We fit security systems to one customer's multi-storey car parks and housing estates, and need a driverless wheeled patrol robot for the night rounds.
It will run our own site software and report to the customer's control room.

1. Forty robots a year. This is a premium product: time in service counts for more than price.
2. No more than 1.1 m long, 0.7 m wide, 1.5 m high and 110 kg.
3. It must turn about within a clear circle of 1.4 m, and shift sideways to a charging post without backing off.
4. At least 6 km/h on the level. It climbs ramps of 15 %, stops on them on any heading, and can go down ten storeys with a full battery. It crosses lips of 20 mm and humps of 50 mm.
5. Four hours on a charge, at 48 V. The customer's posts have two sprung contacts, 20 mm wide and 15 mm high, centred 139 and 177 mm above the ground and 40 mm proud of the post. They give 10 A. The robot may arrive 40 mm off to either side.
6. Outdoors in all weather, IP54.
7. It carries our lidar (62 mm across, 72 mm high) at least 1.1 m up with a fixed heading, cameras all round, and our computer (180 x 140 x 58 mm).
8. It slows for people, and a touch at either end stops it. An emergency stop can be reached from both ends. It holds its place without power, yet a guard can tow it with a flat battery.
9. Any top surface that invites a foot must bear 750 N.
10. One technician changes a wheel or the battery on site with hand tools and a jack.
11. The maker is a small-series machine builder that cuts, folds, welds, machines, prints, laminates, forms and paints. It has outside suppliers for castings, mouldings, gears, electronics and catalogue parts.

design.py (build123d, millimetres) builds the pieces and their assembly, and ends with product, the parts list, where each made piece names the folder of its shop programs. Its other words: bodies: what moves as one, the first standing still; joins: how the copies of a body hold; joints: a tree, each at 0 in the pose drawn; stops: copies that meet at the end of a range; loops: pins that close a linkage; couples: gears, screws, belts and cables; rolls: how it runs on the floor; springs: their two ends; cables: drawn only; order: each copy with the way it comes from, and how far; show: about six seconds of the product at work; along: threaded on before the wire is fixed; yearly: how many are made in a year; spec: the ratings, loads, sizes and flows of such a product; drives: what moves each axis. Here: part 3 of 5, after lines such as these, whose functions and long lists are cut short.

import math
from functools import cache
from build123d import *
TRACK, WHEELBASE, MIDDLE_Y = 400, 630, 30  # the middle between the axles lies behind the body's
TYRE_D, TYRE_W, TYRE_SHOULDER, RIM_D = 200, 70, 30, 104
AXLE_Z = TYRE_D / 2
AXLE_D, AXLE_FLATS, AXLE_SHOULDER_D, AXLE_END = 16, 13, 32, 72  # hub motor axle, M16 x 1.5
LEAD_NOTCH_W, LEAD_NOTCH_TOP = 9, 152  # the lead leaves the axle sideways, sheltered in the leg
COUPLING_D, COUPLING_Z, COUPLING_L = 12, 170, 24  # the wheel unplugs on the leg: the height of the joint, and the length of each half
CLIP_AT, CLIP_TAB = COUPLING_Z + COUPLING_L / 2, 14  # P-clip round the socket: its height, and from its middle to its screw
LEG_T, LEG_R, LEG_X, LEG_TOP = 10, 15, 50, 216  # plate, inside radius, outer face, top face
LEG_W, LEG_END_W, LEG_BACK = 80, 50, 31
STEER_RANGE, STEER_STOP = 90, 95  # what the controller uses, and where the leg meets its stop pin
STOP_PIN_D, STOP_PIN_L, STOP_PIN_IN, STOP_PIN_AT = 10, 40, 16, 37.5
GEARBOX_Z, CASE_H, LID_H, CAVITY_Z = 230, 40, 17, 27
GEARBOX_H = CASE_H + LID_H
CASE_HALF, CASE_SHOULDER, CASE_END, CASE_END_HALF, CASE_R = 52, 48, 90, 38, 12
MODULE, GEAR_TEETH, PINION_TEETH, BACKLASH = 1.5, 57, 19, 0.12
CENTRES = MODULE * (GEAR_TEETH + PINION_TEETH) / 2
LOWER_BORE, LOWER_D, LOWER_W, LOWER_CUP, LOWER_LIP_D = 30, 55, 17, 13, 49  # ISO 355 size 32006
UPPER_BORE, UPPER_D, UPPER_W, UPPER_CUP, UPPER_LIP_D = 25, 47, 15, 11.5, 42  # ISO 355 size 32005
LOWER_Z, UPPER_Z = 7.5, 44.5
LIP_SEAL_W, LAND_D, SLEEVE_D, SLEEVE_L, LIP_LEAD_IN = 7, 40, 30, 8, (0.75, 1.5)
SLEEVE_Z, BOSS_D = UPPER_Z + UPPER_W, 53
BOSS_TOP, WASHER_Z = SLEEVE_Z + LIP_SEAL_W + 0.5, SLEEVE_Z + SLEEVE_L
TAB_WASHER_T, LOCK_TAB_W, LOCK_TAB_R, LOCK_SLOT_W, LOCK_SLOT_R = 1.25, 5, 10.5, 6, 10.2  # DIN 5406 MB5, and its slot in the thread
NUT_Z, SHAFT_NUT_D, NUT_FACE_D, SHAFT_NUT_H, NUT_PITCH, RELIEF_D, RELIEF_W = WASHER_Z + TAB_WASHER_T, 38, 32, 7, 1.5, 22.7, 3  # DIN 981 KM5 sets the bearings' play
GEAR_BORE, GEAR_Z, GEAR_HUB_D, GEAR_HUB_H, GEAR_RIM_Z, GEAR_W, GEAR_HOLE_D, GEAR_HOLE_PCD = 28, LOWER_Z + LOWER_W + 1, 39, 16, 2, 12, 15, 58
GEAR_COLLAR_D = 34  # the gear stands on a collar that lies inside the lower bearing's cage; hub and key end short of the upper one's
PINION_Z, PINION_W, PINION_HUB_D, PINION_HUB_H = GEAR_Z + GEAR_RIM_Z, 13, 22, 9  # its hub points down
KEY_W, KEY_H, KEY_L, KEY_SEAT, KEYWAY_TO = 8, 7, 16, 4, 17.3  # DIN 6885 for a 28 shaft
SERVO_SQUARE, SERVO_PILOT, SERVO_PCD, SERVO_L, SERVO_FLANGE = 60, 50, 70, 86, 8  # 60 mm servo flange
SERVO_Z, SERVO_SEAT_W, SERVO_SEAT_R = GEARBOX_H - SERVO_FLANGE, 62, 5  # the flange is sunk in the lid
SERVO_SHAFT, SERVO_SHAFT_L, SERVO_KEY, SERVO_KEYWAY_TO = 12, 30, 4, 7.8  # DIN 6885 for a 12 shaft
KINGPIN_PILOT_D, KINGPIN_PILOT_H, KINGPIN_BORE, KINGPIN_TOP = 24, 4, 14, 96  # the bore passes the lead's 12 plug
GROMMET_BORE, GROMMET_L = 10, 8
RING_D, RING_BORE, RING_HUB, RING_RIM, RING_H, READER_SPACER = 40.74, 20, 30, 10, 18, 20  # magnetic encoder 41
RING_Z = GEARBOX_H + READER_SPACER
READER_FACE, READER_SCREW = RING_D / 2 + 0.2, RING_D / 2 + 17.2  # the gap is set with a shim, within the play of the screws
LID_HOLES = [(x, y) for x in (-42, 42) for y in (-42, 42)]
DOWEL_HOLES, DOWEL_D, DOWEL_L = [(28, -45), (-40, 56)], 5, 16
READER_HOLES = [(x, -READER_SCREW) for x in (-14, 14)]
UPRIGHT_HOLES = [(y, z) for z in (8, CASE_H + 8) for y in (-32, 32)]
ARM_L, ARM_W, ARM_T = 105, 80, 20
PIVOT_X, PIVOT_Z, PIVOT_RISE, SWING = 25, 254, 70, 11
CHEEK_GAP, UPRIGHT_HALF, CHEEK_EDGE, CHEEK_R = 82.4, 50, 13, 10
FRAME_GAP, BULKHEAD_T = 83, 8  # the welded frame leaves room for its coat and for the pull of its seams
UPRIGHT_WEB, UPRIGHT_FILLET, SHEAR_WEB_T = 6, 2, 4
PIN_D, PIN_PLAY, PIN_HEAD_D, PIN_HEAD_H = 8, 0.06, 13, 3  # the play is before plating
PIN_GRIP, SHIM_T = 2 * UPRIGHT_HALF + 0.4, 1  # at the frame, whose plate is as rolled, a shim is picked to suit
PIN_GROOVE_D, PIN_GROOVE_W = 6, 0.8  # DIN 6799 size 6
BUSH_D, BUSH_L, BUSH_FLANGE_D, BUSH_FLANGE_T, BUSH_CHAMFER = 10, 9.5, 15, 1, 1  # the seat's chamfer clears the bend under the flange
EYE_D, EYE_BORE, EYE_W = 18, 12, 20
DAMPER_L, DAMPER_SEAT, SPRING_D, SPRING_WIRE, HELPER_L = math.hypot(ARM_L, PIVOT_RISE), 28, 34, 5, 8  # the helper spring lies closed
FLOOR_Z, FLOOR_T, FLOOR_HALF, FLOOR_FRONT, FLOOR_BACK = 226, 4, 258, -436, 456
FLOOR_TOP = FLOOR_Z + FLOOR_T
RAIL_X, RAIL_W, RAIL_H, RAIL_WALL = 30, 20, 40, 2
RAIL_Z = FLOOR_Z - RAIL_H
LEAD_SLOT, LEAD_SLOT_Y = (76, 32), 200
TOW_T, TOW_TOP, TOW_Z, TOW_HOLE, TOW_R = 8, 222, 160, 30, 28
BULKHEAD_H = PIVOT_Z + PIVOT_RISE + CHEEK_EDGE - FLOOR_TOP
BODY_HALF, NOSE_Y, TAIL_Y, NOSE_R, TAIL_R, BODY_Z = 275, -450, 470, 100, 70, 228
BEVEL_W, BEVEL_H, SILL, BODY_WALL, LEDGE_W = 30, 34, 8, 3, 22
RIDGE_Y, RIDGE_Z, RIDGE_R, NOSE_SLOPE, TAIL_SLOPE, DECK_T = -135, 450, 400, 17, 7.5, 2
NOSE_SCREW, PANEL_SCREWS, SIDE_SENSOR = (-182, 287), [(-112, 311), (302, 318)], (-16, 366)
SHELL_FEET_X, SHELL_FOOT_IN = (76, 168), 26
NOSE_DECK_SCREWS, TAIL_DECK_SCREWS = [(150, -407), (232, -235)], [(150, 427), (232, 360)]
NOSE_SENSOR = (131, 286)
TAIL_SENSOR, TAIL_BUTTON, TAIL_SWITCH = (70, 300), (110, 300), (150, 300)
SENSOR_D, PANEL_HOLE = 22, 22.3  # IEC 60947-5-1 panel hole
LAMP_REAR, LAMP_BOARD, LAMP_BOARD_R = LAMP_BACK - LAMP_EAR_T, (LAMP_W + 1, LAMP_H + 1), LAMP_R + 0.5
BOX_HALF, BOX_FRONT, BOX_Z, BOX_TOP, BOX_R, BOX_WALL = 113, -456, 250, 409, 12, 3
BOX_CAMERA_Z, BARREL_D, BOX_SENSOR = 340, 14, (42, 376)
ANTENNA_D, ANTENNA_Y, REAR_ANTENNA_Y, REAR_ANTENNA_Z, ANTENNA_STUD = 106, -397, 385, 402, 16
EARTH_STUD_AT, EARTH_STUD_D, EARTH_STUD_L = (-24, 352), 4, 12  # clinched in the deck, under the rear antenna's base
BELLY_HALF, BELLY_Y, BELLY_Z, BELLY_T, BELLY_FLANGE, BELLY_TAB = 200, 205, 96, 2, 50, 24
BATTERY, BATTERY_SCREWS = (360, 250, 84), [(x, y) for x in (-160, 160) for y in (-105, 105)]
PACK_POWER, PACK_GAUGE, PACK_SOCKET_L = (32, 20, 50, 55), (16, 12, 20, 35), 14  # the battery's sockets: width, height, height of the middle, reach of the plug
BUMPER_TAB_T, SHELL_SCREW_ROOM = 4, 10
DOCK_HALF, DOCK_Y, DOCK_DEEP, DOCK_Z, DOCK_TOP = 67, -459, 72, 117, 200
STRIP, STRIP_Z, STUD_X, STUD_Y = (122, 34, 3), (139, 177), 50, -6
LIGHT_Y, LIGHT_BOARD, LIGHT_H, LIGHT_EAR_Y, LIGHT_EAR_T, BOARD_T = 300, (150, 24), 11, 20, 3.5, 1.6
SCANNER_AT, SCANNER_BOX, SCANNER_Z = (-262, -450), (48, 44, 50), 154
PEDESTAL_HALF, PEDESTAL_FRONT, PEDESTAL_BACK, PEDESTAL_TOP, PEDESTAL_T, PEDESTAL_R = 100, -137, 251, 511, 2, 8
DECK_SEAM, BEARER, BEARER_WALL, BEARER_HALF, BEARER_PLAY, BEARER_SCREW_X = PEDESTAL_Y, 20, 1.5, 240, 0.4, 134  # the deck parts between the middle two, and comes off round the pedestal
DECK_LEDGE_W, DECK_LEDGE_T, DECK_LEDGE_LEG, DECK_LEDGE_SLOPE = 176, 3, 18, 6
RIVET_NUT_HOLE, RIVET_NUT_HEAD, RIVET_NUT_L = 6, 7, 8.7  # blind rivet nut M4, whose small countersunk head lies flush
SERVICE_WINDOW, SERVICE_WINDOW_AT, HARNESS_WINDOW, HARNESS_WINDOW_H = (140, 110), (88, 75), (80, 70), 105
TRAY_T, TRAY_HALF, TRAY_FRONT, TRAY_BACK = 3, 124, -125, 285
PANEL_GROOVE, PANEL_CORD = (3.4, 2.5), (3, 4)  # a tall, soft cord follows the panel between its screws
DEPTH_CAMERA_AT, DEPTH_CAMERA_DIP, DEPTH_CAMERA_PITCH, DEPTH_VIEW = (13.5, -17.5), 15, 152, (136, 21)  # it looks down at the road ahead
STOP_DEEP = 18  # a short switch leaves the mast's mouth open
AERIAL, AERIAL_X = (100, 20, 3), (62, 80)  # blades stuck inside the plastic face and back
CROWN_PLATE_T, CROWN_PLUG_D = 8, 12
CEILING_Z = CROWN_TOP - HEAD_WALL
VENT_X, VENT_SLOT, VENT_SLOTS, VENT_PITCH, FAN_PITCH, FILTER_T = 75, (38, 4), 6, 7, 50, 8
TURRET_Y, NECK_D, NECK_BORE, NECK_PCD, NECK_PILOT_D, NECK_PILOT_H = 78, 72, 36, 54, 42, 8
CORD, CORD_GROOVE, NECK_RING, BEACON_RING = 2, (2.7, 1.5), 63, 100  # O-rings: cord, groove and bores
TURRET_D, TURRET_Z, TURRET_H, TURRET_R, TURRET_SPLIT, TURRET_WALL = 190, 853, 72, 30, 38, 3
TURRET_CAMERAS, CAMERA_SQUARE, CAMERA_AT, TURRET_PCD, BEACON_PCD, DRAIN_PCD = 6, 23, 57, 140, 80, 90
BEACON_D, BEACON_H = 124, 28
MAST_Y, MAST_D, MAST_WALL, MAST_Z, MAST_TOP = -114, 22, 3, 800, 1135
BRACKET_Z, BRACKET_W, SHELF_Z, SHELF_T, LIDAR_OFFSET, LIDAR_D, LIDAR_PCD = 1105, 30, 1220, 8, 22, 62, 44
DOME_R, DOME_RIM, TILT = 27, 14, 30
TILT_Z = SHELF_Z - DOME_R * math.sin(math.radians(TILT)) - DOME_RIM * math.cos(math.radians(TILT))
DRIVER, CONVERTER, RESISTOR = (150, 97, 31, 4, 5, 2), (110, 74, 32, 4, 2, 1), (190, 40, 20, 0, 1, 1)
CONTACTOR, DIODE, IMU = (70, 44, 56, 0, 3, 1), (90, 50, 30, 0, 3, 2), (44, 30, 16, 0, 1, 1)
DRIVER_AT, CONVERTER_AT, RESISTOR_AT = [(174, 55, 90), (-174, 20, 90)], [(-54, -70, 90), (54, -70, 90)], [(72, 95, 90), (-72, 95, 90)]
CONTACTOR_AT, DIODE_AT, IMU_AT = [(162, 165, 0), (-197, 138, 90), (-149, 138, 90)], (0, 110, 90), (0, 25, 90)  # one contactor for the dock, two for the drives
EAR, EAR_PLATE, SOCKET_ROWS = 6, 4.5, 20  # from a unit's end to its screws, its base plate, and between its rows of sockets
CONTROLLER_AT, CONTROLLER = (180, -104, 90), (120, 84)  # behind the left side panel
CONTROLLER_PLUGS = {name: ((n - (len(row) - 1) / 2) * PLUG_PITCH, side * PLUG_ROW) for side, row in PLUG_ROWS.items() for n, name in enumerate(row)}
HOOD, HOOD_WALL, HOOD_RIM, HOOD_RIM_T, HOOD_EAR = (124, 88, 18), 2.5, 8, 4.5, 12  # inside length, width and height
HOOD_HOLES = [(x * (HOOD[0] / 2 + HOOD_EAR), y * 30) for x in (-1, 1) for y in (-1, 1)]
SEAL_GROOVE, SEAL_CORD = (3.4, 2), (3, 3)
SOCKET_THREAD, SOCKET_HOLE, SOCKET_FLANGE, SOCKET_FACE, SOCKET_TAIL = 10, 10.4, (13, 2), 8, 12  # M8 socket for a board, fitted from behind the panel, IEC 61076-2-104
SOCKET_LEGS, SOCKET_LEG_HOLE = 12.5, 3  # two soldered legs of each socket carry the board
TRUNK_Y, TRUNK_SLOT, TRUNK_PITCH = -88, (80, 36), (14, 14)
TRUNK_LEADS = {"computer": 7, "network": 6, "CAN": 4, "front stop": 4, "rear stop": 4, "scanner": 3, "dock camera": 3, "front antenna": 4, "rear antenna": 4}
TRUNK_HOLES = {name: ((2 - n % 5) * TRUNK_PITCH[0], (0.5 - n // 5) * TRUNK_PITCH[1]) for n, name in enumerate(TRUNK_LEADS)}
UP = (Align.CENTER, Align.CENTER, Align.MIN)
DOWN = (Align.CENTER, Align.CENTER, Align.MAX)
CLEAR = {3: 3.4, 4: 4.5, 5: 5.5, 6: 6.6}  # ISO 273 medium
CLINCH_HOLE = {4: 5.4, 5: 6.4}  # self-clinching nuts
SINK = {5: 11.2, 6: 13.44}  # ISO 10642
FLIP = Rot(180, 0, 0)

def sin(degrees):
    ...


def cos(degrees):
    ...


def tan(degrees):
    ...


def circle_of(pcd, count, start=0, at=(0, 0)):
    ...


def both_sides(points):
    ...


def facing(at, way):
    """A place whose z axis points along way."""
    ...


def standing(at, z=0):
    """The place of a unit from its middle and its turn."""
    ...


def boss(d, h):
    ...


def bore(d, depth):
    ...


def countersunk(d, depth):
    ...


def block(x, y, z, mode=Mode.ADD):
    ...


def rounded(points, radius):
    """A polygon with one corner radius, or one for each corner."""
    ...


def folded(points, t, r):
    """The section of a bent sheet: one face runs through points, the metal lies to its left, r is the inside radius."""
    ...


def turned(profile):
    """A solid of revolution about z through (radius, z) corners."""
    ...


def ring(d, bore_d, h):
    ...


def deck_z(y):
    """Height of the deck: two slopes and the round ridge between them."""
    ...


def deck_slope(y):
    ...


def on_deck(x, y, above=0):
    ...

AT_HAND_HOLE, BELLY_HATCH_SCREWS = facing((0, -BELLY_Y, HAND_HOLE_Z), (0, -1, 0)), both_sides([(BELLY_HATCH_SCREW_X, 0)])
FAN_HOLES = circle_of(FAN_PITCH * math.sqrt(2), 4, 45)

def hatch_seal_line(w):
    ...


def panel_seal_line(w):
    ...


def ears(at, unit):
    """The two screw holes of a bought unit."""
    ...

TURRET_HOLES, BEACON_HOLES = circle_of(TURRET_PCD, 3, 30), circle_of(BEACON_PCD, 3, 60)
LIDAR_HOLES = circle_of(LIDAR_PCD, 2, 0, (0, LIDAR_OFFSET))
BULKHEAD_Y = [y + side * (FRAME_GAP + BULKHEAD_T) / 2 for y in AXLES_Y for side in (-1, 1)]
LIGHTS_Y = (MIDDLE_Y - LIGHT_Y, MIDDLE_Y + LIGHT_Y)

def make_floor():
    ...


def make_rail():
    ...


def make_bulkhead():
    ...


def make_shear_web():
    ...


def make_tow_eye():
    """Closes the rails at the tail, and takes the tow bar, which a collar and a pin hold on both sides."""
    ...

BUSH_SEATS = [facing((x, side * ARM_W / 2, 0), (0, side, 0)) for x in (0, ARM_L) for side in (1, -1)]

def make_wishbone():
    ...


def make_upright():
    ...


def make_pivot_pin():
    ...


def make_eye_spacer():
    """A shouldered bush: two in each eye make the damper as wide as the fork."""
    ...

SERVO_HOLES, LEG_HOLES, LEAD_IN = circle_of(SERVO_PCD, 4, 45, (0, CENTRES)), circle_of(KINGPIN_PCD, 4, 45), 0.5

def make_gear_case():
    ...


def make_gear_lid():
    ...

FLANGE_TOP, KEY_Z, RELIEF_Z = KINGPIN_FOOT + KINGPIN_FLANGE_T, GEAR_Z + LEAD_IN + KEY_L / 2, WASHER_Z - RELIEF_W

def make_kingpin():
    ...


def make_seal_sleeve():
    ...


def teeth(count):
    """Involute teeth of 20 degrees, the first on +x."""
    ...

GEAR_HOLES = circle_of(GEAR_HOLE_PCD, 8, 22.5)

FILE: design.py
def make_steering_gear():
    with BuildPart() as gear:
        extrude(Pos(0, 0, GEAR_RIM_Z) * teeth(GEAR_TEETH), amount=GEAR_W, dir=(0, 0, 1))
        boss(GEAR_COLLAR_D, GEAR_RIM_Z)
        with Locations((0, 0, GEAR_RIM_Z)):
            boss(GEAR_HUB_D, GEAR_HUB_H - GEAR_RIM_Z)
        with BuildSketch():
            Circle(GEAR_BORE / 2)
            Rectangle(KEYWAY_TO, KEY_W, align=(Align.MIN, Align.CENTER))
            with Locations(*GEAR_HOLES):
                Circle(GEAR_HOLE_D / 2)
        extrude(amount=GEAR_HUB_H, mode=Mode.SUBTRACT)
    return gear.part


PINION_SET = facing((0, PINION_HUB_D / 2, PINION_W + PINION_HUB_H / 2), (0, 1, 0))


def make_pinion():
    with BuildPart() as pinion:
        extrude(teeth(PINION_TEETH), amount=PINION_W, dir=(0, 0, 1))
        boss(PINION_HUB_D, PINION_W + PINION_HUB_H)
        with BuildSketch():
            Circle(SERVO_SHAFT / 2)
            Rectangle(SERVO_KEYWAY_TO, SERVO_KEY, align=(Align.MIN, Align.CENTER))
        extrude(amount=PINION_W + PINION_HUB_H, mode=Mode.SUBTRACT)
        with Locations(PINION_SET):
            bore(4, PINION_HUB_D / 2)
    return pinion.part


LEG_SHOULDER = STOP_PIN_D / 2 - STOP_PIN_AT * cos(STEER_STOP)  # where the stop pin meets the leg
CLIP_SEAT = facing((LEG_X, CLIP_TAB, CLIP_AT), (1, 0, 0))


def make_leg():
    knee, half = LEG_TOP - LEG_T - LEG_R, LEG_W / 2
    with BuildPart() as leg:
        with BuildSketch(Plane.XZ):
            add(folded([(LEG_X, AXLE_Z - LEG_END_W), (LEG_X, LEG_TOP), (-LEG_W, LEG_TOP)], LEG_T, LEG_R))
        extrude(amount=half, both=True)
        with BuildSketch() as top:  # round at the back, up to a shoulder on each side
            Circle(LEG_BACK)
            with Locations((LEG_SHOULDER, 0)):
                Rectangle(LEG_X, 2 * LEG_W, align=(Align.MIN, Align.CENTER))
            fillet(top.vertices().filter_by(lambda v: 1 < abs(v.Y) < half), 2)
        extrude(amount=LEG_TOP, mode=Mode.INTERSECT)
        with BuildSketch(Plane.YZ.offset(-LEG_BACK - 1)):
            Polygon((-LEG_END_W / 2, AXLE_Z), (LEG_END_W / 2, AXLE_Z), (half, knee - 14), (half, LEG_TOP), (-half, LEG_TOP), (-half, knee - 14), align=None)
            with Locations((0, AXLE_Z)):
                Circle(LEG_END_W / 2)
        extrude(amount=LEG_BACK + LEG_X + 1, mode=Mode.INTERSECT)
        with BuildSketch(Plane.YZ.offset(LEG_X)):  # the axle's flats take the drive torque
            with Locations((0, AXLE_Z)):
                Circle(AXLE_D / 2 + 0.15)
                Rectangle(AXLE_FLATS + 0.3, 2 * AXLE_D, mode=Mode.INTERSECT)
            with Locations((0, (AXLE_Z + LEAD_NOTCH_TOP) / 2)):
                SlotOverall(LEAD_NOTCH_TOP - AXLE_Z, LEAD_NOTCH_W, rotation=90)
        extrude(amount=-LEG_T, mode=Mode.SUBTRACT)
        with Locations((0, 0, LEG_TOP)):
            bore(KINGPIN_PILOT_D, LEG_T)
        with Locations(*[Pos(x, y, LEG_TOP - LEG_T) * FLIP for x, y in LEG_HOLES]):
            countersunk(6, LEG_T)
        with Locations(CLIP_SEAT):
            bore(4, LEG_T)
    return leg.part


# ---------------------------------------------------------------- the maker's circuit boards

def bare_board(size, corner=1):
    with BuildPart() as board:
        with BuildSketch():
            RectangleRounded(*size, corner)
        extrude(amount=BOARD_T)
    return board.part


def make_controller_board():
    with BuildPart() as board:
        add(bare_board(CONTROLLER, 2))
        with Locations(*[(x, y, BOARD_T) for x, y in CONTROLLER_PLUGS.values()]), GridLocations(0, SOCKET_LEGS, 1, 2):
            bore(SOCKET_LEG_HOLE, BOARD_T)
    return board.part


def hood_outline(*gaps):
    """What lies within a gap round the hood's inside, or the band between two gaps."""
    with BuildSketch() as outline:
        for gap, mode in zip(gaps, (Mode.ADD, Mode.SUBTRACT)):
            RectangleRounded(HOOD[0] + 2 * gap, HOOD[1] + 2 * gap, 3 + gap, mode=mode)
    return outline.sketch


def seal_line(w):
    return hood_outline((HOOD_RIM + w) / 2, (HOOD_RIM - w) / 2)


def make_controller_hood():
    """Keeps spray off the controller, which hangs in it by its twelve sealed sockets; all leads are plugged from outside."""
    with BuildPart() as hood:
        extrude(hood_outline(HOOD_WALL), amount=HOOD[2] + HOOD_WALL)
        with BuildSketch():
            add(hood_outline(HOOD_RIM))
            with Locations(*HOOD_HOLES):
                RectangleRounded(16, 14, 6)
                Circle(CLEAR[4] / 2, mode=Mode.SUBTRACT)
        extrude(amount=HOOD_RIM_T)
        extrude(hood_outline(0), amount=HOOD[2], mode=Mode.SUBTRACT)
        extrude(seal_line(SEAL_GROOVE[0]), amount=SEAL_GROOVE[1], mode=Mode.SUBTRACT)
        with Locations(*[(x, y, HOOD[2] + HOOD_WALL) for x, y in CONTROLLER_PLUGS.values()]):
            bore(SOCKET_HOLE, HOOD_WALL)
    return hood.part


def make_light_board():
    return bare_board(LIGHT_BOARD)


def make_lamp_board():
    return bare_board(LAMP_BOARD, LAMP_BOARD_R)

# ---------------------------------------------------------------- standard parts

def headed(profile, socket, top):
    with BuildPart() as screw:
        add(turned(profile))
        with BuildSketch(Plane.XY.offset(top)):
            RegularPolygon(socket / 2, 6, major_radius=False)
        extrude(amount=-0.55 * socket, mode=Mode.SUBTRACT)
    return screw.part


def shank(d, length):
    return [(0, -length), (0.38 * d, -length), (d / 2, 0.12 * d - length)]


@cache
def cap_screw(d, length):
    r = {3: 5.5, 4: 7, 5: 8.5, 6: 10}[d] / 2
    return headed([*shank(d, length), (d / 2, 0), (r, 0), (r, d), (0, d)], {3: 2.5, 4: 3, 5: 4, 6: 5}[d], d)


@cache
def button_screw(d, length):
    r, h = 0.95 * d, 0.55 * d
    return headed([*shank(d, length), (d / 2, 0), (r, 0), (r, 0.15 * h), (0.78 * r, 0.65 * h), (0.45 * r, h), (0, h)], {3: 2, 4: 2.5, 5: 3, 6: 4}[d], h)


@cache
def countersunk_screw(d, length):
    return headed([*shank(d, length), (d / 2, -0.62 * d), (SINK[d] / 2, 0), (0, 0)], {5: 3, 6: 4}[d], 0)


@cache
def set_screw(d, length):
    return headed([*shank(d, length), (d / 2, 0), (0, 0)], d / 2, 0)


@cache
def tapping_screw(d, length):
    r, h = 0.95 * d, 0.83 * d
    return headed([(0, -length), (0.1 * d, -length), (d / 2, 0.8 * d - length), (d / 2, 0), (r, 0), (r, 0.55 * h), (0.65 * r, h), (0, h)], 0.6 * d, h)


@cache
def nut(d, flats, h):
    with BuildPart() as hexagon:
        with BuildSketch():
            RegularPolygon(flats / 2, 6, major_radius=False)
            Circle(d / 2, mode=Mode.SUBTRACT)
        extrude(amount=h)
    return hexagon.part


def slotted_nut(d, outside, h, slot, deep):
    with BuildPart() as round_nut:
        add(ring(outside, d, h))
        with PolarLocations(outside / 2, 4):
            Box(2 * deep, slot, h, align=UP, mode=Mode.SUBTRACT)
    return round_nut.part


def make_kingpin_nut():
    """The face toward the washer is coned back for its tabs."""
    r, face = SHAFT_NUT_D / 2, NUT_FACE_D / 2
    with BuildPart() as shaft_nut:
        add(slotted_nut(UPPER_BORE, SHAFT_NUT_D, SHAFT_NUT_H, 5, 2))
        add(turned([(face, 0), (r + 1, 0), (r + 1, (r + 1 - face) * tan(30))]), mode=Mode.SUBTRACT)
    return shaft_nut.part


def make_tab_washer():
    """Its inner tab lies in the kingpin's slot; of its thirteen outer tabs, one is bent up into a slot of the nut."""
    r, t, slot = NUT_FACE_D / 2, TAB_WASHER_T, SHAFT_NUT_D / 2 - 1.9
    with BuildPart() as washer:
        add(ring(NUT_FACE_D, UPPER_BORE + 0.1, t))
        block((LOCK_TAB_R, r - 1), (-LOCK_TAB_W / 2, LOCK_TAB_W / 2), (0, t))
        for k in range(13):
            with BuildSketch(Plane.XZ.rotated((0, 0, 360 * k / 13))):
                tip = [(r + 0.3, 0), (r + 5, 2.2), (r + 4.5, 3.3), (r, t)] if k else [(slot + t, 0), (slot + t, 5), (slot, 5), (slot, t)]
                Polygon((r - 1, 0), *tip, (r - 1, t), align=None)
            extrude(amount=2.25, both=True)
    return washer.part


def lip_seal(d, outside):
    """Its air side lies on z = 0; the dust lip and the sprung lip are drawn as they sit on the shaft."""
    r, rim, w = d / 2, outside / 2, LIP_SEAL_W
    lips = [(r + 2.1, 2), (r + 1.8, 3), (r + 2.8, 4.2), (r + 2.5, 6.2), (r + 1.6, 6.6), (r, 5), (r + 1.2, 2), (r + 1.2, 1.2), (r, 0.7), (r, 0.3), (r + 1.5, 0)]
    return turned([(rim - 0.6, 0), (rim, 0.7), (rim, w - 0.7), (rim - 0.6, w), (rim - 2, w), (rim - 2, 2), *lips])


def make_rivet_nut():
    """As set, with its collar behind the bearer's wall."""
    r, head, wall = RIVET_NUT_HOLE / 2, RIVET_NUT_HEAD / 2, -BEARER_WALL
    return turned([(2, -RIVET_NUT_L), (r, -RIVET_NUT_L), (r, wall - 1.2), (4, wall - 1.2), (4, wall), (r, wall), (r, r - head), (head, 0), (2.35, 0), (2.35, -4), (2, -4)])


def o_ring(ring_bore):
    with BuildPart() as seal:
        Torus((ring_bore + CORD) / 2, CORD / 2)
    return seal.part


CUP_BACK, CUP_FRONT = 4.8, 1.5  # wall of a bearing's cup


def bearing_cup(d, cup):
    """Its back lies on z = 0."""
    return turned([(d / 2 - CUP_BACK, 0), (d / 2, 0), (d / 2, cup), (d / 2 - CUP_FRONT, cup)])


def bearing_cone(bore_d, d, w, cup):
    """With its rollers and cage as one."""
    small, large, rib = d / 2 - CUP_BACK - 0.04, d / 2 - CUP_FRONT - 0.04, bore_d / 2 + 5
    return turned([(bore_d / 2, 0), (small, 0), (large, cup), (large, cup + 1.5), (rib, w - 1), (rib, w), (bore_d / 2, w)])


def make_insert():
    return turned([(2, -8), (2.5, -8), (2.5, 0), (2, 0)])


def lock_nut_m4():
    with BuildPart() as lock_nut:
        add(nut(4, 7, 3.2))
        add(turned([(2, 3.2), (3.3, 3.2), (2.8, 5), (2, 5)]))
    return lock_nut.part


def clinch_nut(d):
    shank_r, r = CLINCH_HOLE[d] / 2, {4: 7.9, 5: 8.7}[d] / 2
    return turned([(d / 2, -0.9), (shank_r, -0.9), (shank_r, 0), (r, 0), (r, 2), (d / 2, 2)])


def make_pin(d, length):
    return turned([(0, 0), (d / 2 - 0.5, 0), (d / 2, 0.5), (d / 2, length - 0.5), (d / 2 - 0.5, length), (0, length)])


def open_ring(d, groove, t, gap):
    with BuildPart() as clip:
        with BuildSketch():
            Circle(d / 2)
            Circle(groove / 2, mode=Mode.SUBTRACT)
            Rectangle(gap, d, align=(Align.CENTER, Align.MAX), mode=Mode.SUBTRACT)
        extrude(amount=t)
    return clip.part


def make_bush():
    r, end = BUSH_D / 2, BUSH_FLANGE_T - BUSH_L
    return turned([(PIN_D / 2, end), (r - 0.4, end), (r, end + 0.8), (r, 0), (BUSH_FLANGE_D / 2, 0), (BUSH_FLANGE_D / 2, BUSH_FLANGE_T), (PIN_D / 2, BUSH_FLANGE_T)])


def make_hood_socket():
    """Its flange seats behind the roof on z = 0, and its tail stands on the board."""
    (flange, high), r = SOCKET_FLANGE, SOCKET_THREAD / 2
    return turned([(0, -SOCKET_TAIL), (r, -SOCKET_TAIL), (r, -high), (flange / 2, -high), (flange / 2, 0), (r, 0), (r, SOCKET_FACE), (4, SOCKET_FACE), (4, 1), (2.7, 1), (2.7, SOCKET_FACE), (0, SOCKET_FACE)])


COUPLING_THREAD, COUPLING_NOSE = 10, 7


def make_wheel_plug():
    """The joint lies on z = 0; the ring that screws it in is drawn as one with it."""
    r, nose = COUPLING_D / 2, COUPLING_THREAD / 2
    return turned([(0, -COUPLING_L), (r - 1.5, -COUPLING_L), (r, 6 - COUPLING_L), (r, 0), (nose, 0), (nose, COUPLING_NOSE), (0, COUPLING_NOSE)])


def make_wheel_socket():
    r, nose = COUPLING_D / 2, COUPLING_THREAD / 2
    return turned([(0, COUPLING_NOSE + 1), (nose, COUPLING_NOSE + 1), (nose, 0), (r, 0), (r, COUPLING_L - 6), (r - 1.5, COUPLING_L), (0, COUPLING_L)])


def make_cable_grommet():
    """Covers the edge of the kingpin's bore, and lets the lead turn in it."""
    r, inner = KINGPIN_BORE / 2, GROMMET_BORE / 2
    return turned([(inner + 1, -GROMMET_L), (r - 0.3, -GROMMET_L), (r + 0.3, 2 - GROMMET_L), (r + 0.3, 0), (r + 2.5, 0), (r + 2.5, 2), (inner + 1.5, 2), (inner, 0), (inner, 1 - GROMMET_L)])


def make_crown_plug():
    r = CROWN_PLUG_D / 2
    return turned([(0, -3.5), (r - 0.3, -3.5), (r + 0.5, -2.5), (r + 0.5, 0), (r + 1.5, 0), (r + 1, 1.2), (0, 1.5)])


def make_cable_entry():
    """Split along its rows of holes, and snapped into the tray round the leads."""
    with BuildPart() as entry:
        for out, low, high in ((3, -3, 0), (0, 0, TRAY_T), (3, TRAY_T, TRAY_T + 3)):
            with BuildSketch(Plane.XY.offset(low)):
                SlotOverall(TRUNK_SLOT[0] + 2 * out, TRUNK_SLOT[1] + 2 * out)
                for name, d in TRUNK_LEADS.items():
                    with Locations(TRUNK_HOLES[name]):
                        Circle(d / 2, mode=Mode.SUBTRACT)
            extrude(amount=high - low)
    return entry.part


def make_hatch_seal():
    with BuildPart() as seal:
        extrude(hatch_seal_line(SEAL_CORD[0]), amount=SEAL_CORD[1], dir=(0, 0, -1))
    return seal.part


def make_hood_seal():
    with BuildPart() as seal:
        extrude(seal_line(SEAL_CORD[0]), amount=-SEAL_CORD[1])
    return seal.part


def make_panel_seal():
    with BuildPart() as seal:
        extrude(panel_seal_line(PANEL_CORD[0]), amount=PANEL_CORD[1], dir=(0, 0, 1))
    return seal.part


def edge_guard(size, r, t):
    """A rubber channel round an opening in a sheet that lies from z = 0 to t."""
    def opening(out):
        with BuildSketch() as outline:
            RectangleRounded(size[0] + 2 * out, size[1] + 2 * out, min(r, size[1] / 2 - 0.01) + out)
        return outline.sketch

    with BuildPart() as guard:
        extrude(Pos(0, 0, -1) * opening(3), amount=t + 2)
        extrude(opening(4) - opening(0), amount=t, dir=(0, 0, 1), mode=Mode.SUBTRACT)
        extrude(Pos(0, 0, -1) * opening(-1), amount=t + 2, mode=Mode.SUBTRACT)
    return guard.part


BUNG_L = 12


def bung(bore_d, holes, d, squeeze):
    r = bore_d / 2
    with BuildPart() as stopper:
        add(turned([(0, -BUNG_L), (r - 0.5, -BUNG_L), (r + squeeze, 4 - BUNG_L), (r + squeeze, 0), (0, 0)]))
        with Locations(*holes):
            bore(d, BUNG_L)
    return stopper.part


CLIP_T, CLIP_R = 0.8, COUPLING_D / 2 + 1


def make_cable_clip():
    """Its screw is on the z axis; the socket lies along y."""
    with BuildPart() as clip:
        with BuildSketch(Plane.XZ):
            with Locations((-CLIP_TAB, CLIP_R)):
                Circle(CLIP_R)
            Polygon((-CLIP_TAB, 0), (5, 0), (5, 2 * CLIP_T), (-CLIP_TAB, 2 * CLIP_T), align=None)
            with Locations((-CLIP_TAB, CLIP_R)):
                Circle(COUPLING_D / 2, mode=Mode.SUBTRACT)
        extrude(amount=5, both=True)
        with Locations((0, 0, 2 * CLIP_T)):
            bore(CLEAR[4], 2 * CLIP_T)
    return clip.part


LUG_L, LUG_T = 20, 0.8


def make_cable_lug():
    with BuildPart() as lug:
        with BuildSketch():
            Circle(4.5)
            Rectangle(10, 6, align=(Align.MIN, Align.CENTER))
            Circle(2.15, mode=Mode.SUBTRACT)
        extrude(amount=LUG_T)
        with Locations(Pos(8, 0, 3) * Rot(0, 90, 0)):
            boss(5.8, LUG_L - 8)
    return lug.part


def make_key():
    with BuildPart() as key:
        with BuildSketch(Plane.YZ):
            SlotOverall(KEY_L, KEY_W, rotation=90)
        extrude(amount=KEY_H)
    return key.part


# ---------------------------------------------------------------- bought drive units

HUB_HALF, HUB_WALL = 31, 5


def make_hub_stator():
    """Axle, stator, planetary stage and brake; z points outboard. A key in the axle's end winds the brake off."""
    seat, inner = LEG_X - LEG_T, HUB_HALF - HUB_WALL - 0.3
    with BuildPart() as stator:
        add(turned([(0, -inner), (10, -inner), (10, -22), (40, -22), (40, -8), (30, -8), (30, -6), (46, -6), (46, 16), (34, 16), (34, inner), (12.5, inner),
                    (12.5, seat - 4), (AXLE_SHOULDER_D / 2, seat - 4), (AXLE_SHOULDER_D / 2, seat), (AXLE_D / 2, seat), (AXLE_D / 2, AXLE_END - 1), (AXLE_D / 2 - 1, AXLE_END), (0, AXLE_END)]))
        for side in (1, -1):
            block((-10, 10), (side * AXLE_FLATS / 2, side * 10), (seat, AXLE_END), Mode.SUBTRACT)
        with BuildSketch(Plane.XY.offset(AXLE_END)):
            RegularPolygon(2.5, 6, major_radius=False)
        extrude(amount=-6, mode=Mode.SUBTRACT)
    return stator.part


def make_hub_rotor():
    r, inner = RIM_D / 2, HUB_HALF - HUB_WALL
    with BuildPart() as rotor:
        add(turned([(0, -HUB_HALF - 2), (30, -HUB_HALF - 2), (36, -HUB_HALF), (r, -HUB_HALF), (r, HUB_HALF), (r - 4, HUB_HALF), (r - 7, HUB_HALF - 2), (28, HUB_HALF - 2), (22, HUB_HALF + 4),
                    (12.54, HUB_HALF + 4), (12.54, inner), (r - HUB_WALL, inner), (r - HUB_WALL, -inner), (10.04, -inner), (10.04, -inner - 0.3), (0, -inner - 0.3)]))
        with Locations(*[(x, y, HUB_HALF - 2) for x, y in circle_of(76, 6)]):  # cover screws
            boss(7, 2)
    return rotor.part


def make_tyre():
    r, w = TYRE_D / 2, TYRE_W / 2
    with BuildPart() as tyre:
        with BuildSketch(Plane.XZ):
            add(rounded([(RIM_D / 2, -HUB_HALF), (RIM_D / 2 + 8, -w), (r, -w), (r, w), (RIM_D / 2 + 8, w), (RIM_D / 2, HUB_HALF)], [0, 10, TYRE_SHOULDER, TYRE_SHOULDER, 10, 0]))
        revolve(axis=Axis.Z)
    return tyre.part


def make_servo_case():
    with BuildPart() as servo:
        with BuildSketch():
            RectangleRounded(SERVO_SQUARE, SERVO_SQUARE, 4)
            with Locations(*circle_of(SERVO_PCD, 4, 45)):
                Circle(CLEAR[5] / 2, mode=Mode.SUBTRACT)
        extrude(amount=SERVO_FLANGE)
        add(turned([(0, -3), (SERVO_PILOT / 2 - 0.5, -3), (SERVO_PILOT / 2 - 0.02, -2.5), (SERVO_PILOT / 2 - 0.02, 0), (28, 0), (28, 42), (29.5, 42), (29.5, 72), (28, 72), (28, SERVO_L - 2), (26, SERVO_L), (0, SERVO_L)]))
        block((-12, 12), (24, 36), (56, 70))  # power and CAN socket
        with Locations((0, 0, 20)):
            bore(SERVO_SHAFT + 0.08, 23)
        with Locations((0, 0, 20)):
            bore(30.08, 12.2)
    return servo.part


def make_servo_output():
    end = -SERVO_SHAFT_L
    with BuildPart() as output:
        add(turned([(0, end), (SERVO_SHAFT / 2 - 0.5, end), (SERVO_SHAFT / 2, end + 0.5), (SERVO_SHAFT / 2, 7.9), (15, 7.9), (15, 19.9), (0, 19.9)]))
        block((0, SERVO_KEYWAY_TO - 0.3), (-SERVO_KEY / 2, SERVO_KEY / 2), (end + 2, end + 21))
    return output.part


RING_SETS = [Rot(0, 0, a) * Pos(RING_HUB / 2, 0, RING_RIM + 4) * Rot(0, 90, 0) for a in (0, 90)]


def make_encoder_ring():
    with BuildPart() as encoder:
        add(turned([(RING_BORE / 2, 0), (RING_D / 2, 0), (RING_D / 2, RING_RIM), (RING_HUB / 2, RING_RIM), (RING_HUB / 2, RING_H), (RING_BORE / 2, RING_H)]))
        with Locations(*RING_SETS):
            bore(4, RING_HUB / 2)
    return encoder.part


def make_encoder_reader():
    with BuildPart() as reader:
        block((-17.5, 17.5), (-READER_FACE - 25, -READER_FACE), (0, RING_RIM))
        fillet(reader.edges().filter_by(Axis.Z), 1.5)
        with Locations(*[(x, y, RING_RIM) for x, y in READER_HOLES]):
            bore(CLEAR[3], RING_RIM)
            bore(5.8, 3.2)
    return reader.part


def damper_length(swing):
    return math.hypot(ARM_L * cos(swing), PIVOT_RISE - ARM_L * sin(swing))


PISTON_Z, PISTON_H = 48, 8


def damper_eye(z):
    with Locations(Pos(0, 0, z) * Rot(90, 0, 0)):
        Cylinder(EYE_D / 2, EYE_W)
        Cylinder(EYE_BORE / 2, EYE_W, mode=Mode.SUBTRACT)


def make_damper_body():
    low, high = PISTON_Z + damper_length(SWING) - DAMPER_L, PISTON_Z + PISTON_H + damper_length(-SWING) - DAMPER_L
    with BuildPart() as body:
        add(turned([(0, 6.5), (6, 6.5), (10, 18), (10, DAMPER_SEAT - 4), (18, DAMPER_SEAT - 4), (18, DAMPER_SEAT), (11, DAMPER_SEAT), (11, 78), (4.03, 78), (4.03, high), (8.03, high), (8.03, low), (0, low)]))
        damper_eye(0)
    return body.part


def make_damper_rod():
    seat = DAMPER_L - DAMPER_SEAT
    with BuildPart() as rod:
        add(turned([(0, PISTON_Z), (8, PISTON_Z), (8, PISTON_Z + PISTON_H), (4, PISTON_Z + PISTON_H), (4, seat - 5), (11, seat - 5), (11, seat), (18, seat), (18, seat + 4), (7, seat + 6), (6, DAMPER_L - 6.5), (0, DAMPER_L - 6.5)]))
        damper_eye(DAMPER_L)
    return rod.part


def coil(length):
    return ring(SPRING_D, SPRING_D - 2 * SPRING_WIRE, length)


# ---------------------------------------------------------------- bought electrics

def socket_points(unit):
    length, *_, columns, rows = unit
    return [((n - (columns - 1) / 2) * (length - 4 * EAR) / columns, (row - (rows - 1) / 2) * SOCKET_ROWS) for row in range(rows) for n in range(columns)]


def make_unit(size):
    """A cased unit with a screw ear at each end and keyed sockets on its top; its length lies along x."""
    length, w, h, fins, columns, rows = size
    clear = rows * SOCKET_ROWS / 2
    with BuildPart() as unit:
        with BuildSketch():
            RectangleRounded(length, w, 3)
            with Locations(*ears((0, 0, 0), size)):
                Circle(CLEAR[4] / 2, mode=Mode.SUBTRACT)
        extrude(amount=EAR_PLATE)
        with BuildSketch():
            RectangleRounded(length - 4 * EAR, w, 3)
        extrude(amount=h - 5)
        with Locations((0, 0, h - 5)):
            with Locations(*socket_points(size)):
                Box(min(16, (length - 4 * EAR) / columns - 4), 12, 5, align=UP)
            for side in (1, -1) if fins else ():
                with Locations((0, side * (w / 2 + clear) / 2)), GridLocations(0, (w / 2 - clear) / fins, 1, fins):
                    Box(length - 4 * EAR - 6, 2, 4, align=UP)
    return unit.part


def pack_place(socket):
    return facing((0, BATTERY[1] / 2, socket[2]), (0, 1, 0))


def pack_socket(size):
    """With a barb on each side for the latches of its plug."""
    w, h, *_ = size
    with BuildPart() as socket:
        Box(w, h, PACK_SOCKET_L, align=UP)
        with BuildSketch(Plane.XZ):
            Polygon((-w / 2 - 0.6, 6), (w / 2 + 0.6, 6), (w / 2, 10), (-w / 2, 10), align=None)
        extrude(amount=3, both=True)
    return socket.part


def pack_plug(size):
    """Its two latches are drawn as windows in its shroud."""
    w, h, _, reach = size
    with BuildPart() as plug:
        with BuildSketch(Plane.XY.offset(2)):
            RectangleRounded(w + 4, h + 4, 2)
        extrude(amount=reach - 2)
        Box(w + 0.2, h + 0.2, PACK_SOCKET_L, align=UP, mode=Mode.SUBTRACT)
        block((-w, w), (-3.2, 3.2), (5.9, 10.2), Mode.SUBTRACT)
    return plug.part


def make_battery():
    with BuildPart() as battery:
        with BuildSketch():
            RectangleRounded(BATTERY[0], BATTERY[1], 8)
        extrude(amount=BATTERY[2])
        for socket in (PACK_POWER, PACK_GAUGE):
            with Locations(pack_place(socket)):
                add(pack_socket(socket))
        with Locations(*[Pos(x, y, 0) * FLIP for x, y in BATTERY_SCREWS]):
            bore(6, 12)
    return battery.part


def make_blade_aerial():
    with BuildPart() as aerial:
        with BuildSketch():
            RectangleRounded(*AERIAL[:2], 4)
        extrude(amount=AERIAL[2])
    return aerial.part


def make_antenna():
    r = ANTENNA_D / 2
    with BuildPart() as antenna:
        with BuildSketch(Plane.XZ):
            with BuildLine():
                Polyline((0, 25), (0, -13), (ANTENNA_STUD / 2, -13), (ANTENNA_STUD / 2, 0), (r - 14, 0), (r - 1, 9), (r, 14))
                Spline((r, 14), (r - 8, 20), (r - 28, 24), (0, 25), tangents=((0, 1), (-1, 0)))
            make_face()
        revolve(axis=Axis.Z)
    return antenna.part


def make_ultrasonic():
    r = SENSOR_D / 2
    return turned([(0, -20), (r - 1, -20), (r - 0.3, -8), (r + 0.7, -BODY_WALL), (r, -BODY_WALL), (r, 0), (13.5, 0), (12.5, 1.5), (8, 1.5), (8, 1), (0, 1)])


def make_dock_camera():
    return turned([(0, -26), (6, -26), (BARREL_D / 2, -25), (BARREL_D / 2, 0), (8.5, 0), (8, 2), (4, 2.5), (0, 3)])


def make_panel_unit(rise, deep):
    return turned([(0, -deep), (10, -deep), (11, 1 - deep), (11, 0), (14.5, 0), (14, rise), (8, rise), (8, rise - 1), (0, rise - 1)])


def make_stop_body():
    with BuildPart() as body:
        add(turned([(0, -STOP_DEEP), (9.5, -STOP_DEEP), (9.5, -14), (11, -13), (11, 1), (14.75, 1), (14.75, 9), (9.1, 9), (9.1, 3), (0, 3)]))
    return body.part


def make_stop_head():
    with BuildPart() as head:
        add(turned([(0, 8), (9, 8), (9, 14), (15, 14), (15, 25), (0, 25)]))
        fillet(head.edges().group_by(Axis.Z)[-1], 6)
    return head.part


def make_stop_guard():
    with BuildPart() as guard:
        with BuildSketch():
            add(rounded([(0, -31), (27, 0), (0, 31), (-27, 0)], [7, 22, 7, 22]))
        extrude(amount=17)
        with Locations((0, 0, 17)):
            bore(34, 16)
            bore(PANEL_HOLE, 17)
    return guard.part


def make_scanner():
    with BuildPart() as scanner:
        add(turned([(0, -32), (16, -32), (18, -30), (18, -14), (20, -13), (20, 0), (6, 0), (6, 11), (0, 11)]))
        with Locations(facing((-12, 0, -28), (-1, 0, 0))):  # lug at the rim of its cap
            boss(6, 14)
    return scanner.part


def make_depth_camera():
    with BuildPart() as camera:
        with BuildSketch():
            RectangleRounded(DEPTH_CAMERA_PITCH + 12, 16, 4)
            with Locations(*both_sides([(DEPTH_CAMERA_PITCH / 2, 0)])):
                Circle(1.7, mode=Mode.SUBTRACT)
        extrude(amount=-2)
        with BuildSketch(Plane.XY.offset(6)):
            RectangleRounded(124, 29, 8)
        extrude(amount=-26)
        with Locations((-47, 0, 6), (0, 0, 6), (47, 0, 6)):
            boss(12, 2)
    return camera.part


def square_frame(h, hole=4):
    with BuildPart() as frame:
        with BuildSketch():
            RectangleRounded(60, 60, 4)
            with Locations(*FAN_HOLES):
                Circle(hole / 2, mode=Mode.SUBTRACT)
        extrude(amount=h)
    return frame.part


def make_fan():
    with BuildPart() as fan:
        add(square_frame(15))
        with Locations((0, 0, 15)):
            bore(57, 15)
        boss(26, 14)
        with Locations((0, 0, 7)), PolarLocations(20, 7):
            Box(19, 12, 1, rotation=(35, 0, 0))
    return fan.part


def make_vent_filter(hole=4):
    """A frame with a gasket; its fleece lies in the middle, drawn as one with it."""
    with BuildPart() as mat:
        add(square_frame(FILTER_T, hole))
        for place in (FLIP, Pos(0, 0, FILTER_T)):
            with Locations(place):
                bore(57, 2)
    return mat.part


def make_fan_filter():
    """The fan's screws pass through it, and clamp it between fan and wall."""
    return make_vent_filter(CLEAR[4])


def make_speaker():
    with BuildPart() as speaker:
        add(square_frame(9))
        add(turned([(0, 9), (27, 9), (18, 18), (18, 30), (0, 30)]))
        Cone(25, 8, 10, align=UP, mode=Mode.SUBTRACT)
    return speaker.part


def make_turret_camera():
    with BuildPart() as camera:
        with BuildSketch():
            RectangleRounded(CAMERA_SQUARE, CAMERA_SQUARE, 2)
        extrude(amount=20)
        add(turned([(0, -10), (4.5, -10), (4.5, 20), (9, 20), (9, 30), (8, 30), (8, 36), (5, 37.5), (0, 38)]))
    return camera.part


def make_beacon_core():
    with BuildPart() as core:
        add(turned([(0, 0), (BEACON_D / 2, 0), (BEACON_D / 2, 4), (50, 4), (50, BEACON_H - 3), (0, BEACON_H - 3)]))
        with Locations((0, 0, 14)), PolarLocations(51, 18):
            Box(5, 8, 12)
        with Locations((0, 0, BEACON_H - 3)), PolarLocations(44, 9):
            boss(4, 4)
        with Locations(*[Pos(x, y, 0) * FLIP for x, y in BEACON_HOLES]):
            bore(4, 11)
    return core.part


def make_beacon_lens():
    r = BEACON_D / 2
    return turned([(r - 2, 4), (r, 4), (r - 1, BEACON_H), (r - 5, BEACON_H + 3), (8, BEACON_H + 7), (0, BEACON_H + 7), (0, BEACON_H + 5), (r - 6, BEACON_H + 1), (r - 3, BEACON_H - 1)])


def make_beacon_aerial():
    return turned([(0, BEACON_H + 7), (5, BEACON_H + 7), (3, 40), (12, 46), (12, 49), (9, 51), (0, 51)])


def make_lidar_base():
    with BuildPart() as base:
        boss(LIDAR_D, 18)
        with Locations(*[Pos(x, 0, 0) * FLIP for x, _ in LIDAR_HOLES]):
            bore(3, 8)
    return base.part


def make_mast_camera():
    with BuildPart() as camera:
        add(turned([(0, -14), (19, -14), (DOME_R, -5), (DOME_R, DOME_RIM), (0, DOME_RIM)]))
        with Locations((0, 0, -11)):
            Sphere(16)
        with Locations(*[facing((s * DOME_R, 0, 0), (s, 0, 0)) for s in (1, -1)]):
            Cylinder(4.8, 4, align=DOWN)
            bore(4, 9)
    return camera.part


# ---------------------------------------------------------------- places

CORNER_NAMES = ["front left", "front right", "rear left", "rear right"]
SIDES = [(1, -1), (-1, -1), (1, 1), (-1, 1)]
CHASSIS = Pos(0, MIDDLE_Y, 0)
CORNERS = [CHASSIS * Pos(sx * TRACK / 2, sy * WHEELBASE / 2, 0) * Rot(0, 0, 90 - 90 * sx) for sx, sy in SIDES]  # x points outboard
KINGPINS = [corner * Pos(0, 0, GEARBOX_Z) for corner in CORNERS]
GEARBOXES = [CHASSIS * Pos(sx * TRACK / 2, sy * WHEELBASE / 2, GEARBOX_Z) * Rot(0, 0, 90 + 90 * sy) for sx, sy in SIDES]  # servos toward the middle
HUBS = [corner * Pos(0, 0, AXLE_Z) * Rot(0, 90, 0) for corner in CORNERS]
SERVOS = [box * Pos(0, CENTRES, SERVO_Z) for box in GEARBOXES]
OUTPUTS = [servo * Rot(0, 0, 90 * (sx + sy)) for servo, (sx, sy) in zip(SERVOS, SIDES)]  # their keys point outboard, as the kingpins' do
PINIONS = [output * Pos(0, 0, PINION_Z + PINION_W - SERVO_Z) * FLIP for output in OUTPUTS]
LOWER_BEARING, UPPER_BEARING = Pos(0, 0, LOWER_Z + LOWER_W) * FLIP, Pos(0, 0, UPPER_Z)
COUPLING = Pos(LEG_X + CLIP_R, 0, COUPLING_Z)
INNER_X = PIVOT_X - TRACK / 2
PIVOTS = [(INNER_X, PIVOT_Z), (INNER_X, PIVOT_Z + PIVOT_RISE), (INNER_X + ARM_L, PIVOT_Z), (INNER_X + ARM_L, PIVOT_Z + PIVOT_RISE)]
ARMS = [Pos(INNER_X + ARM_L, 0, PIVOT_Z) * Rot(0, 0, 180), Pos(INNER_X, 0, PIVOT_Z + PIVOT_RISE)]
DAMPERS = [corner * Pos(INNER_X, 0, PIVOT_Z + PIVOT_RISE) * Rot(0, 90 + math.degrees(math.atan2(PIVOT_RISE, ARM_L)), 0) for corner in CORNERS]
PINS = [CHASSIS * facing((sx * (x + TRACK / 2), sy * (WHEELBASE / 2 + half), z), (0, sy, 0)) * Rot(0, 0, 90 + 90 * sy)
        for sx, sy in SIDES for (x, z), half in zip(PIVOTS, [FRAME_GAP / 2 + BULKHEAD_T] * 2 + [UPRIGHT_HALF] * 2)]
FRAME_PINS = [pin for n, pin in enumerate(PINS) if n % len(PIVOTS) < 2]
EYE_SPACERS = [facing((x, s * EYE_W / 2, z), (0, s, 0)) for x, z in PIVOTS[1:3] for s in (1, -1)]
HALF_TURN = Rot(0, 0, 180)
ENDS = [Location(), HALF_TURN]
BUMPER_TABS = [Pos(0, 0, FLOOR_Z - BUMPER_TAB_T), Pos(0, 0, FLOOR_Z) * Rot(0, 180, 0)]
DECK_LEDGES = [Pos(0, y, deck_z(tip) - DECK_T / cos(deck_slope(tip))) * turn
               for y, tip, turn in ((PEDESTAL_FRONT, PEDESTAL_FRONT - DECK_LEDGE_LEG, HALF_TURN), (PEDESTAL_BACK, PEDESTAL_BACK + DECK_LEDGE_LEG, Location()))]
PACK, BELLY_DOOR = CHASSIS * Pos(0, 0, BELLY_Z + BELLY_T), CHASSIS * HALF_TURN * AT_HAND_HOLE
LIGHTS = [Pos(0, y, RAIL_Z) * FLIP for y in LIGHTS_Y]
STRIPS = [facing((0, DOCK_Y + 2, z), (0, -1, 0)) for z in STRIP_Z]
SHELL_INSERTS = [
    place for side, end, screw, deck_screws in ((s, *rest) for rest in ((NOSE_Y + SHELL_FOOT_IN, PANEL_SCREWS[0], NOSE_DECK_SCREWS), (TAIL_Y - SHELL_FOOT_IN, PANEL_SCREWS[1], TAIL_DECK_SCREWS)) for s in (1, -1))
    for place in (*[Pos(side * x, end, FLOOR_TOP) * FLIP for x in SHELL_FEET_X], facing((side * (BODY_HALF - BODY_WALL), *screw), (side, 0, 0)), *[on_deck(side * x, y, -DECK_T) for x, y in deck_screws])]
SENSORS = [facing((s * BODY_HALF, *SIDE_SENSOR), (s, 0, 0)) for s in (1, -1)]
SENSORS += [facing((x, y, z), (0, way, 0)) for at, y, way in ((BOX_SENSOR, BOX_FRONT, -1), (TAIL_SENSOR, TAIL_Y, 1)) for x, z in both_sides([at])]
NOSE_SENSORS = [facing((x, NOSE_Y, z), (0, -1, 0)) for x, z in both_sides([NOSE_SENSOR])]
KEY_SWITCH, RESET_BUTTON, CHARGE_SOCKET, RELEASE_SWITCH = (facing((x, TAIL_Y, z), (0, 1, 0)) for x, z in both_sides([TAIL_SWITCH, TAIL_BUTTON]))
DOCK_CAMERA = facing((0, BOX_FRONT, BOX_CAMERA_Z), (0, -1, 0))
ANTENNAS = [Pos(0, ANTENNA_Y, BOX_TOP), Pos(0, REAR_ANTENNA_Y, REAR_ANTENNA_Z)]
SCANNER = Pos(SCANNER_AT[0] - 4, SCANNER_AT[1], SCANNER_Z)
TURRET, MAST_FOOT, MAST = Pos(0, TURRET_Y, TURRET_Z), Pos(0, MAST_Y, CEILING_Z), Pos(0, MAST_Y, 0)
BEACON, LIDAR, DOME = TURRET * Pos(0, 0, TURRET_H), MAST * Pos(0, LIDAR_OFFSET, SHELF_Z + SHELF_T), MAST * Pos(0, LIDAR_OFFSET, TILT_Z)
HOOD_CEILING = standing(CONTROLLER_AT, FLOOR_TOP + HOOD[2])
ALONG_Y = Rot(0, 0, 90)

LUGS = [strip * Pos(side * STUD_X, STUD_Y, -6 - 3.2) * Rot(0, 0, 90 + 90 * side) * FLIP for strip, side in zip(STRIPS, (1, -1))]
EARTH_LUG = on_deck(*EARTH_STUD_AT, -DECK_T) * Rot(0, 0, -90) * FLIP
HARNESS_GUARDS = [Pos(0, y, FLOOR_TOP + HARNESS_WINDOW_H) * Rot(90, 0, 0) for y in (PEDESTAL_FRONT + PEDESTAL_T, PEDESTAL_BACK)]
SERVICE_GUARDS = [facing((PEDESTAL_HALF - PEDESTAL_T, y, FLOOR_TOP + z), (1, 0, 0)) for y, z in both_sides([SERVICE_WINDOW_AT])]


def from_above(points, z):
    return [Pos(x, y, z) for x, y in points]


def from_below(points, z):
    return [Pos(x, y, z) * FLIP for x, y in points]


def on_floor(places):
    return [standing(at, FLOOR_TOP) for at in places]


def copies(piece, *places):
    """The piece at every combination of the given places; a list stands for several."""
    placed = [Location()]
    for level in places:
        placed = [outer * inner for outer in placed for inner in (level if isinstance(level, list) else [level])]
    return [place * piece for place in placed]


if __name__ == "__main__":
    insert, m4_nut = make_insert(), nut(4, 7, 3.2)
    assembly = Compound(children=[
        Pos(0, 0, FLOOR_Z) * make_floor(),  # Floor-1
        *copies(make_rail(), from_above(both_sides([(RAIL_X, 0)]), FLOOR_Z - RAIL_H / 2)),  # Rail
        *copies(make_bulkhead(), [Pos(0, y + BULKHEAD_T / 2, FLOOR_TOP) * Rot(90, 0, 0) for y in BULKHEAD_Y]),  # Bulkhead
        *copies(make_shear_web(), CHASSIS, ENDS, Plane.YZ.offset(-SHEAR_WEB_T / 2).location * Pos(-WHEELBASE / 2, FLOOR_TOP + BULKHEAD_H / 2 - 3)),  # Shear web
        Pos(0, FLOOR_BACK + TOW_T, TOW_Z) * Rot(90, 0, 0) * make_tow_eye(),  # Tow eye-1
        *copies(make_wishbone(), CORNERS, ARMS),  # Wishbone
        *copies(make_bush(), CORNERS, ARMS, BUSH_SEATS),  # Bush
        *copies(make_pivot_pin(), PINS),  # Pivot pin
        *copies(open_ring(12, PIN_GROOVE_D, 0.7, 5), PINS, Pos(0, 0, -PIN_GRIP - 0.75)),  # Pin clip
        *copies(ring(14, PIN_D, SHIM_T), FRAME_PINS, Pos(0, 0, -FRAME_GAP - 2 * BULKHEAD_T - SHIM_T)),  # Pin shim
        *copies(make_eye_spacer(), CORNERS, EYE_SPACERS),  # Eye spacer
        *copies(make_damper_body(), DAMPERS),  # Damper body
        *copies(make_damper_rod(), DAMPERS),  # Damper rod
        *copies(coil(HELPER_L), DAMPERS, Pos(0, 0, DAMPER_SEAT)),  # Helper spring
        *copies(coil(DAMPER_L - 2 * DAMPER_SEAT - HELPER_L), DAMPERS, Pos(0, 0, DAMPER_SEAT + HELPER_L)),  # Damper spring
        *copies(make_upright(), KINGPINS),  # Upright
        *copies(cap_screw(6, 16), KINGPINS, [facing((-CASE_HALF - UPRIGHT_WEB, *at), (-1, 0, 0)) for at in UPRIGHT_HOLES]),  # Upright screw
        *copies(make_gear_case(), GEARBOXES),  # Gear case
        *copies(make_gear_lid(), GEARBOXES),  # Gear lid
        *copies(make_pin(DOWEL_D, DOWEL_L), GEARBOXES, from_above(DOWEL_HOLES, CASE_H - DOWEL_L / 2)),  # Dowel
        *copies(cap_screw(5, 25), GEARBOXES, from_above(LID_HOLES, GEARBOX_H)),  # Lid screw
        *copies(make_pin(STOP_PIN_D, STOP_PIN_L), KINGPINS, Pos(-STOP_PIN_AT, 0, STOP_PIN_IN - STOP_PIN_L)),  # Steering stop
        *copies(bearing_cup(LOWER_D, LOWER_CUP), KINGPINS, LOWER_BEARING),  # Lower bearing outer ring
        *copies(bearing_cone(LOWER_BORE, LOWER_D, LOWER_W, LOWER_CUP), KINGPINS, LOWER_BEARING),  # Lower bearing inner ring
        *copies(bearing_cup(UPPER_D, UPPER_CUP), KINGPINS, UPPER_BEARING),  # Upper bearing outer ring
        *copies(bearing_cone(UPPER_BORE, UPPER_D, UPPER_W, UPPER_CUP), KINGPINS, UPPER_BEARING),  # Upper bearing inner ring
        *copies(lip_seal(LAND_D, LOWER_D), KINGPINS),  # Lower seal
        *copies(lip_seal(SLEEVE_D, UPPER_D), KINGPINS, Pos(0, 0, BOSS_TOP) * FLIP),  # Upper seal
        *copies(make_kingpin(), KINGPINS),  # Kingpin
        *copies(make_seal_sleeve(), KINGPINS, Pos(0, 0, SLEEVE_Z)),  # Seal sleeve
        *copies(make_tab_washer(), KINGPINS, Pos(0, 0, WASHER_Z)),  # Tab washer
        *copies(make_cable_grommet(), KINGPINS, Pos(0, 0, KINGPIN_TOP)),  # Cable grommet
        *copies(make_key(), KINGPINS, Pos(GEAR_BORE / 2 - KEY_SEAT, 0, KEY_Z)),  # Gear key
        *copies(make_steering_gear(), KINGPINS, Pos(0, 0, GEAR_Z)),  # Steering gear
        *copies(make_kingpin_nut(), KINGPINS, Pos(0, 0, NUT_Z)),  # Kingpin nut
        *copies(make_encoder_ring(), KINGPINS, Pos(0, 0, RING_Z)),  # Encoder ring
        *copies(set_screw(4, 5), KINGPINS, Pos(0, 0, RING_Z), RING_SETS),  # Encoder set screw
        *copies(ring(6, 3.2, READER_SPACER), GEARBOXES, from_above(READER_HOLES, GEARBOX_H)),  # Reader spacer
        *copies(make_encoder_reader(), GEARBOXES, Pos(0, 0, RING_Z)),  # Encoder reader
        *copies(cap_screw(3, 35), GEARBOXES, from_above(READER_HOLES, RING_Z + RING_RIM - 3.2)),  # Reader screw
        *copies(make_servo_case(), SERVOS),  # Steering servo
        *copies(make_servo_output(), OUTPUTS),  # Servo output
        *copies(cap_screw(5, 16), GEARBOXES, from_above(SERVO_HOLES, GEARBOX_H)),  # Servo screw
        *copies(make_pinion(), PINIONS),  # Pinion
        *copies(set_screw(4, 5), PINIONS, PINION_SET),  # Pinion set screw
        *copies(make_leg(), CORNERS),  # Leg
        *copies(countersunk_screw(6, 18), CORNERS, from_below(LEG_HOLES, LEG_TOP - LEG_T)),  # Leg screw
        *copies(make_hub_stator(), HUBS),  # Hub stator
        *copies(make_hub_rotor(), HUBS),  # Hub rotor
        *copies(make_tyre(), HUBS),  # Tyre
        *copies(ring(30, 17, 3), HUBS, Pos(0, 0, LEG_X)),  # Axle washer
        *copies(nut(AXLE_D, 24, 14.8), HUBS, Pos(0, 0, LEG_X + 3)),  # Axle nut
        *copies(make_wheel_socket(), CORNERS, COUPLING),  # Wheel socket
        *copies(make_wheel_plug(), CORNERS, COUPLING),  # Wheel plug
        *copies(make_cable_clip(), CORNERS, CLIP_SEAT),  # Cable clip
        *copies(button_screw(4, 10), CORNERS, CLIP_SEAT, Pos(0, 0, 2 * CLIP_T)),  # Clip screw
        Pos(0, LEAD_SLOT_Y, FLOOR_Z) * ALONG_Y * edge_guard(LEAD_SLOT, LEAD_SLOT[1] / 2, FLOOR_T),  # Floor guard-1
        *copies(make_unit(DRIVER), on_floor(DRIVER_AT)),  # Wheel driver
        *copies(make_unit(RESISTOR), on_floor(RESISTOR_AT)),  # Brake resistor
        standing(CONVERTER_AT[0], FLOOR_TOP) * make_unit(CONVERTER),  # Converter 12 V-1
        standing(CONVERTER_AT[1], FLOOR_TOP) * make_unit(CONVERTER),  # Converter 24 V-1
        *copies(make_unit(CONTACTOR), on_floor(CONTACTOR_AT)),  # Contactor
        standing(DIODE_AT, FLOOR_TOP) * make_unit(DIODE),  # Charge diode-1
        standing(IMU_AT, FLOOR_TOP) * make_unit(IMU),  # Inertial sensor-1
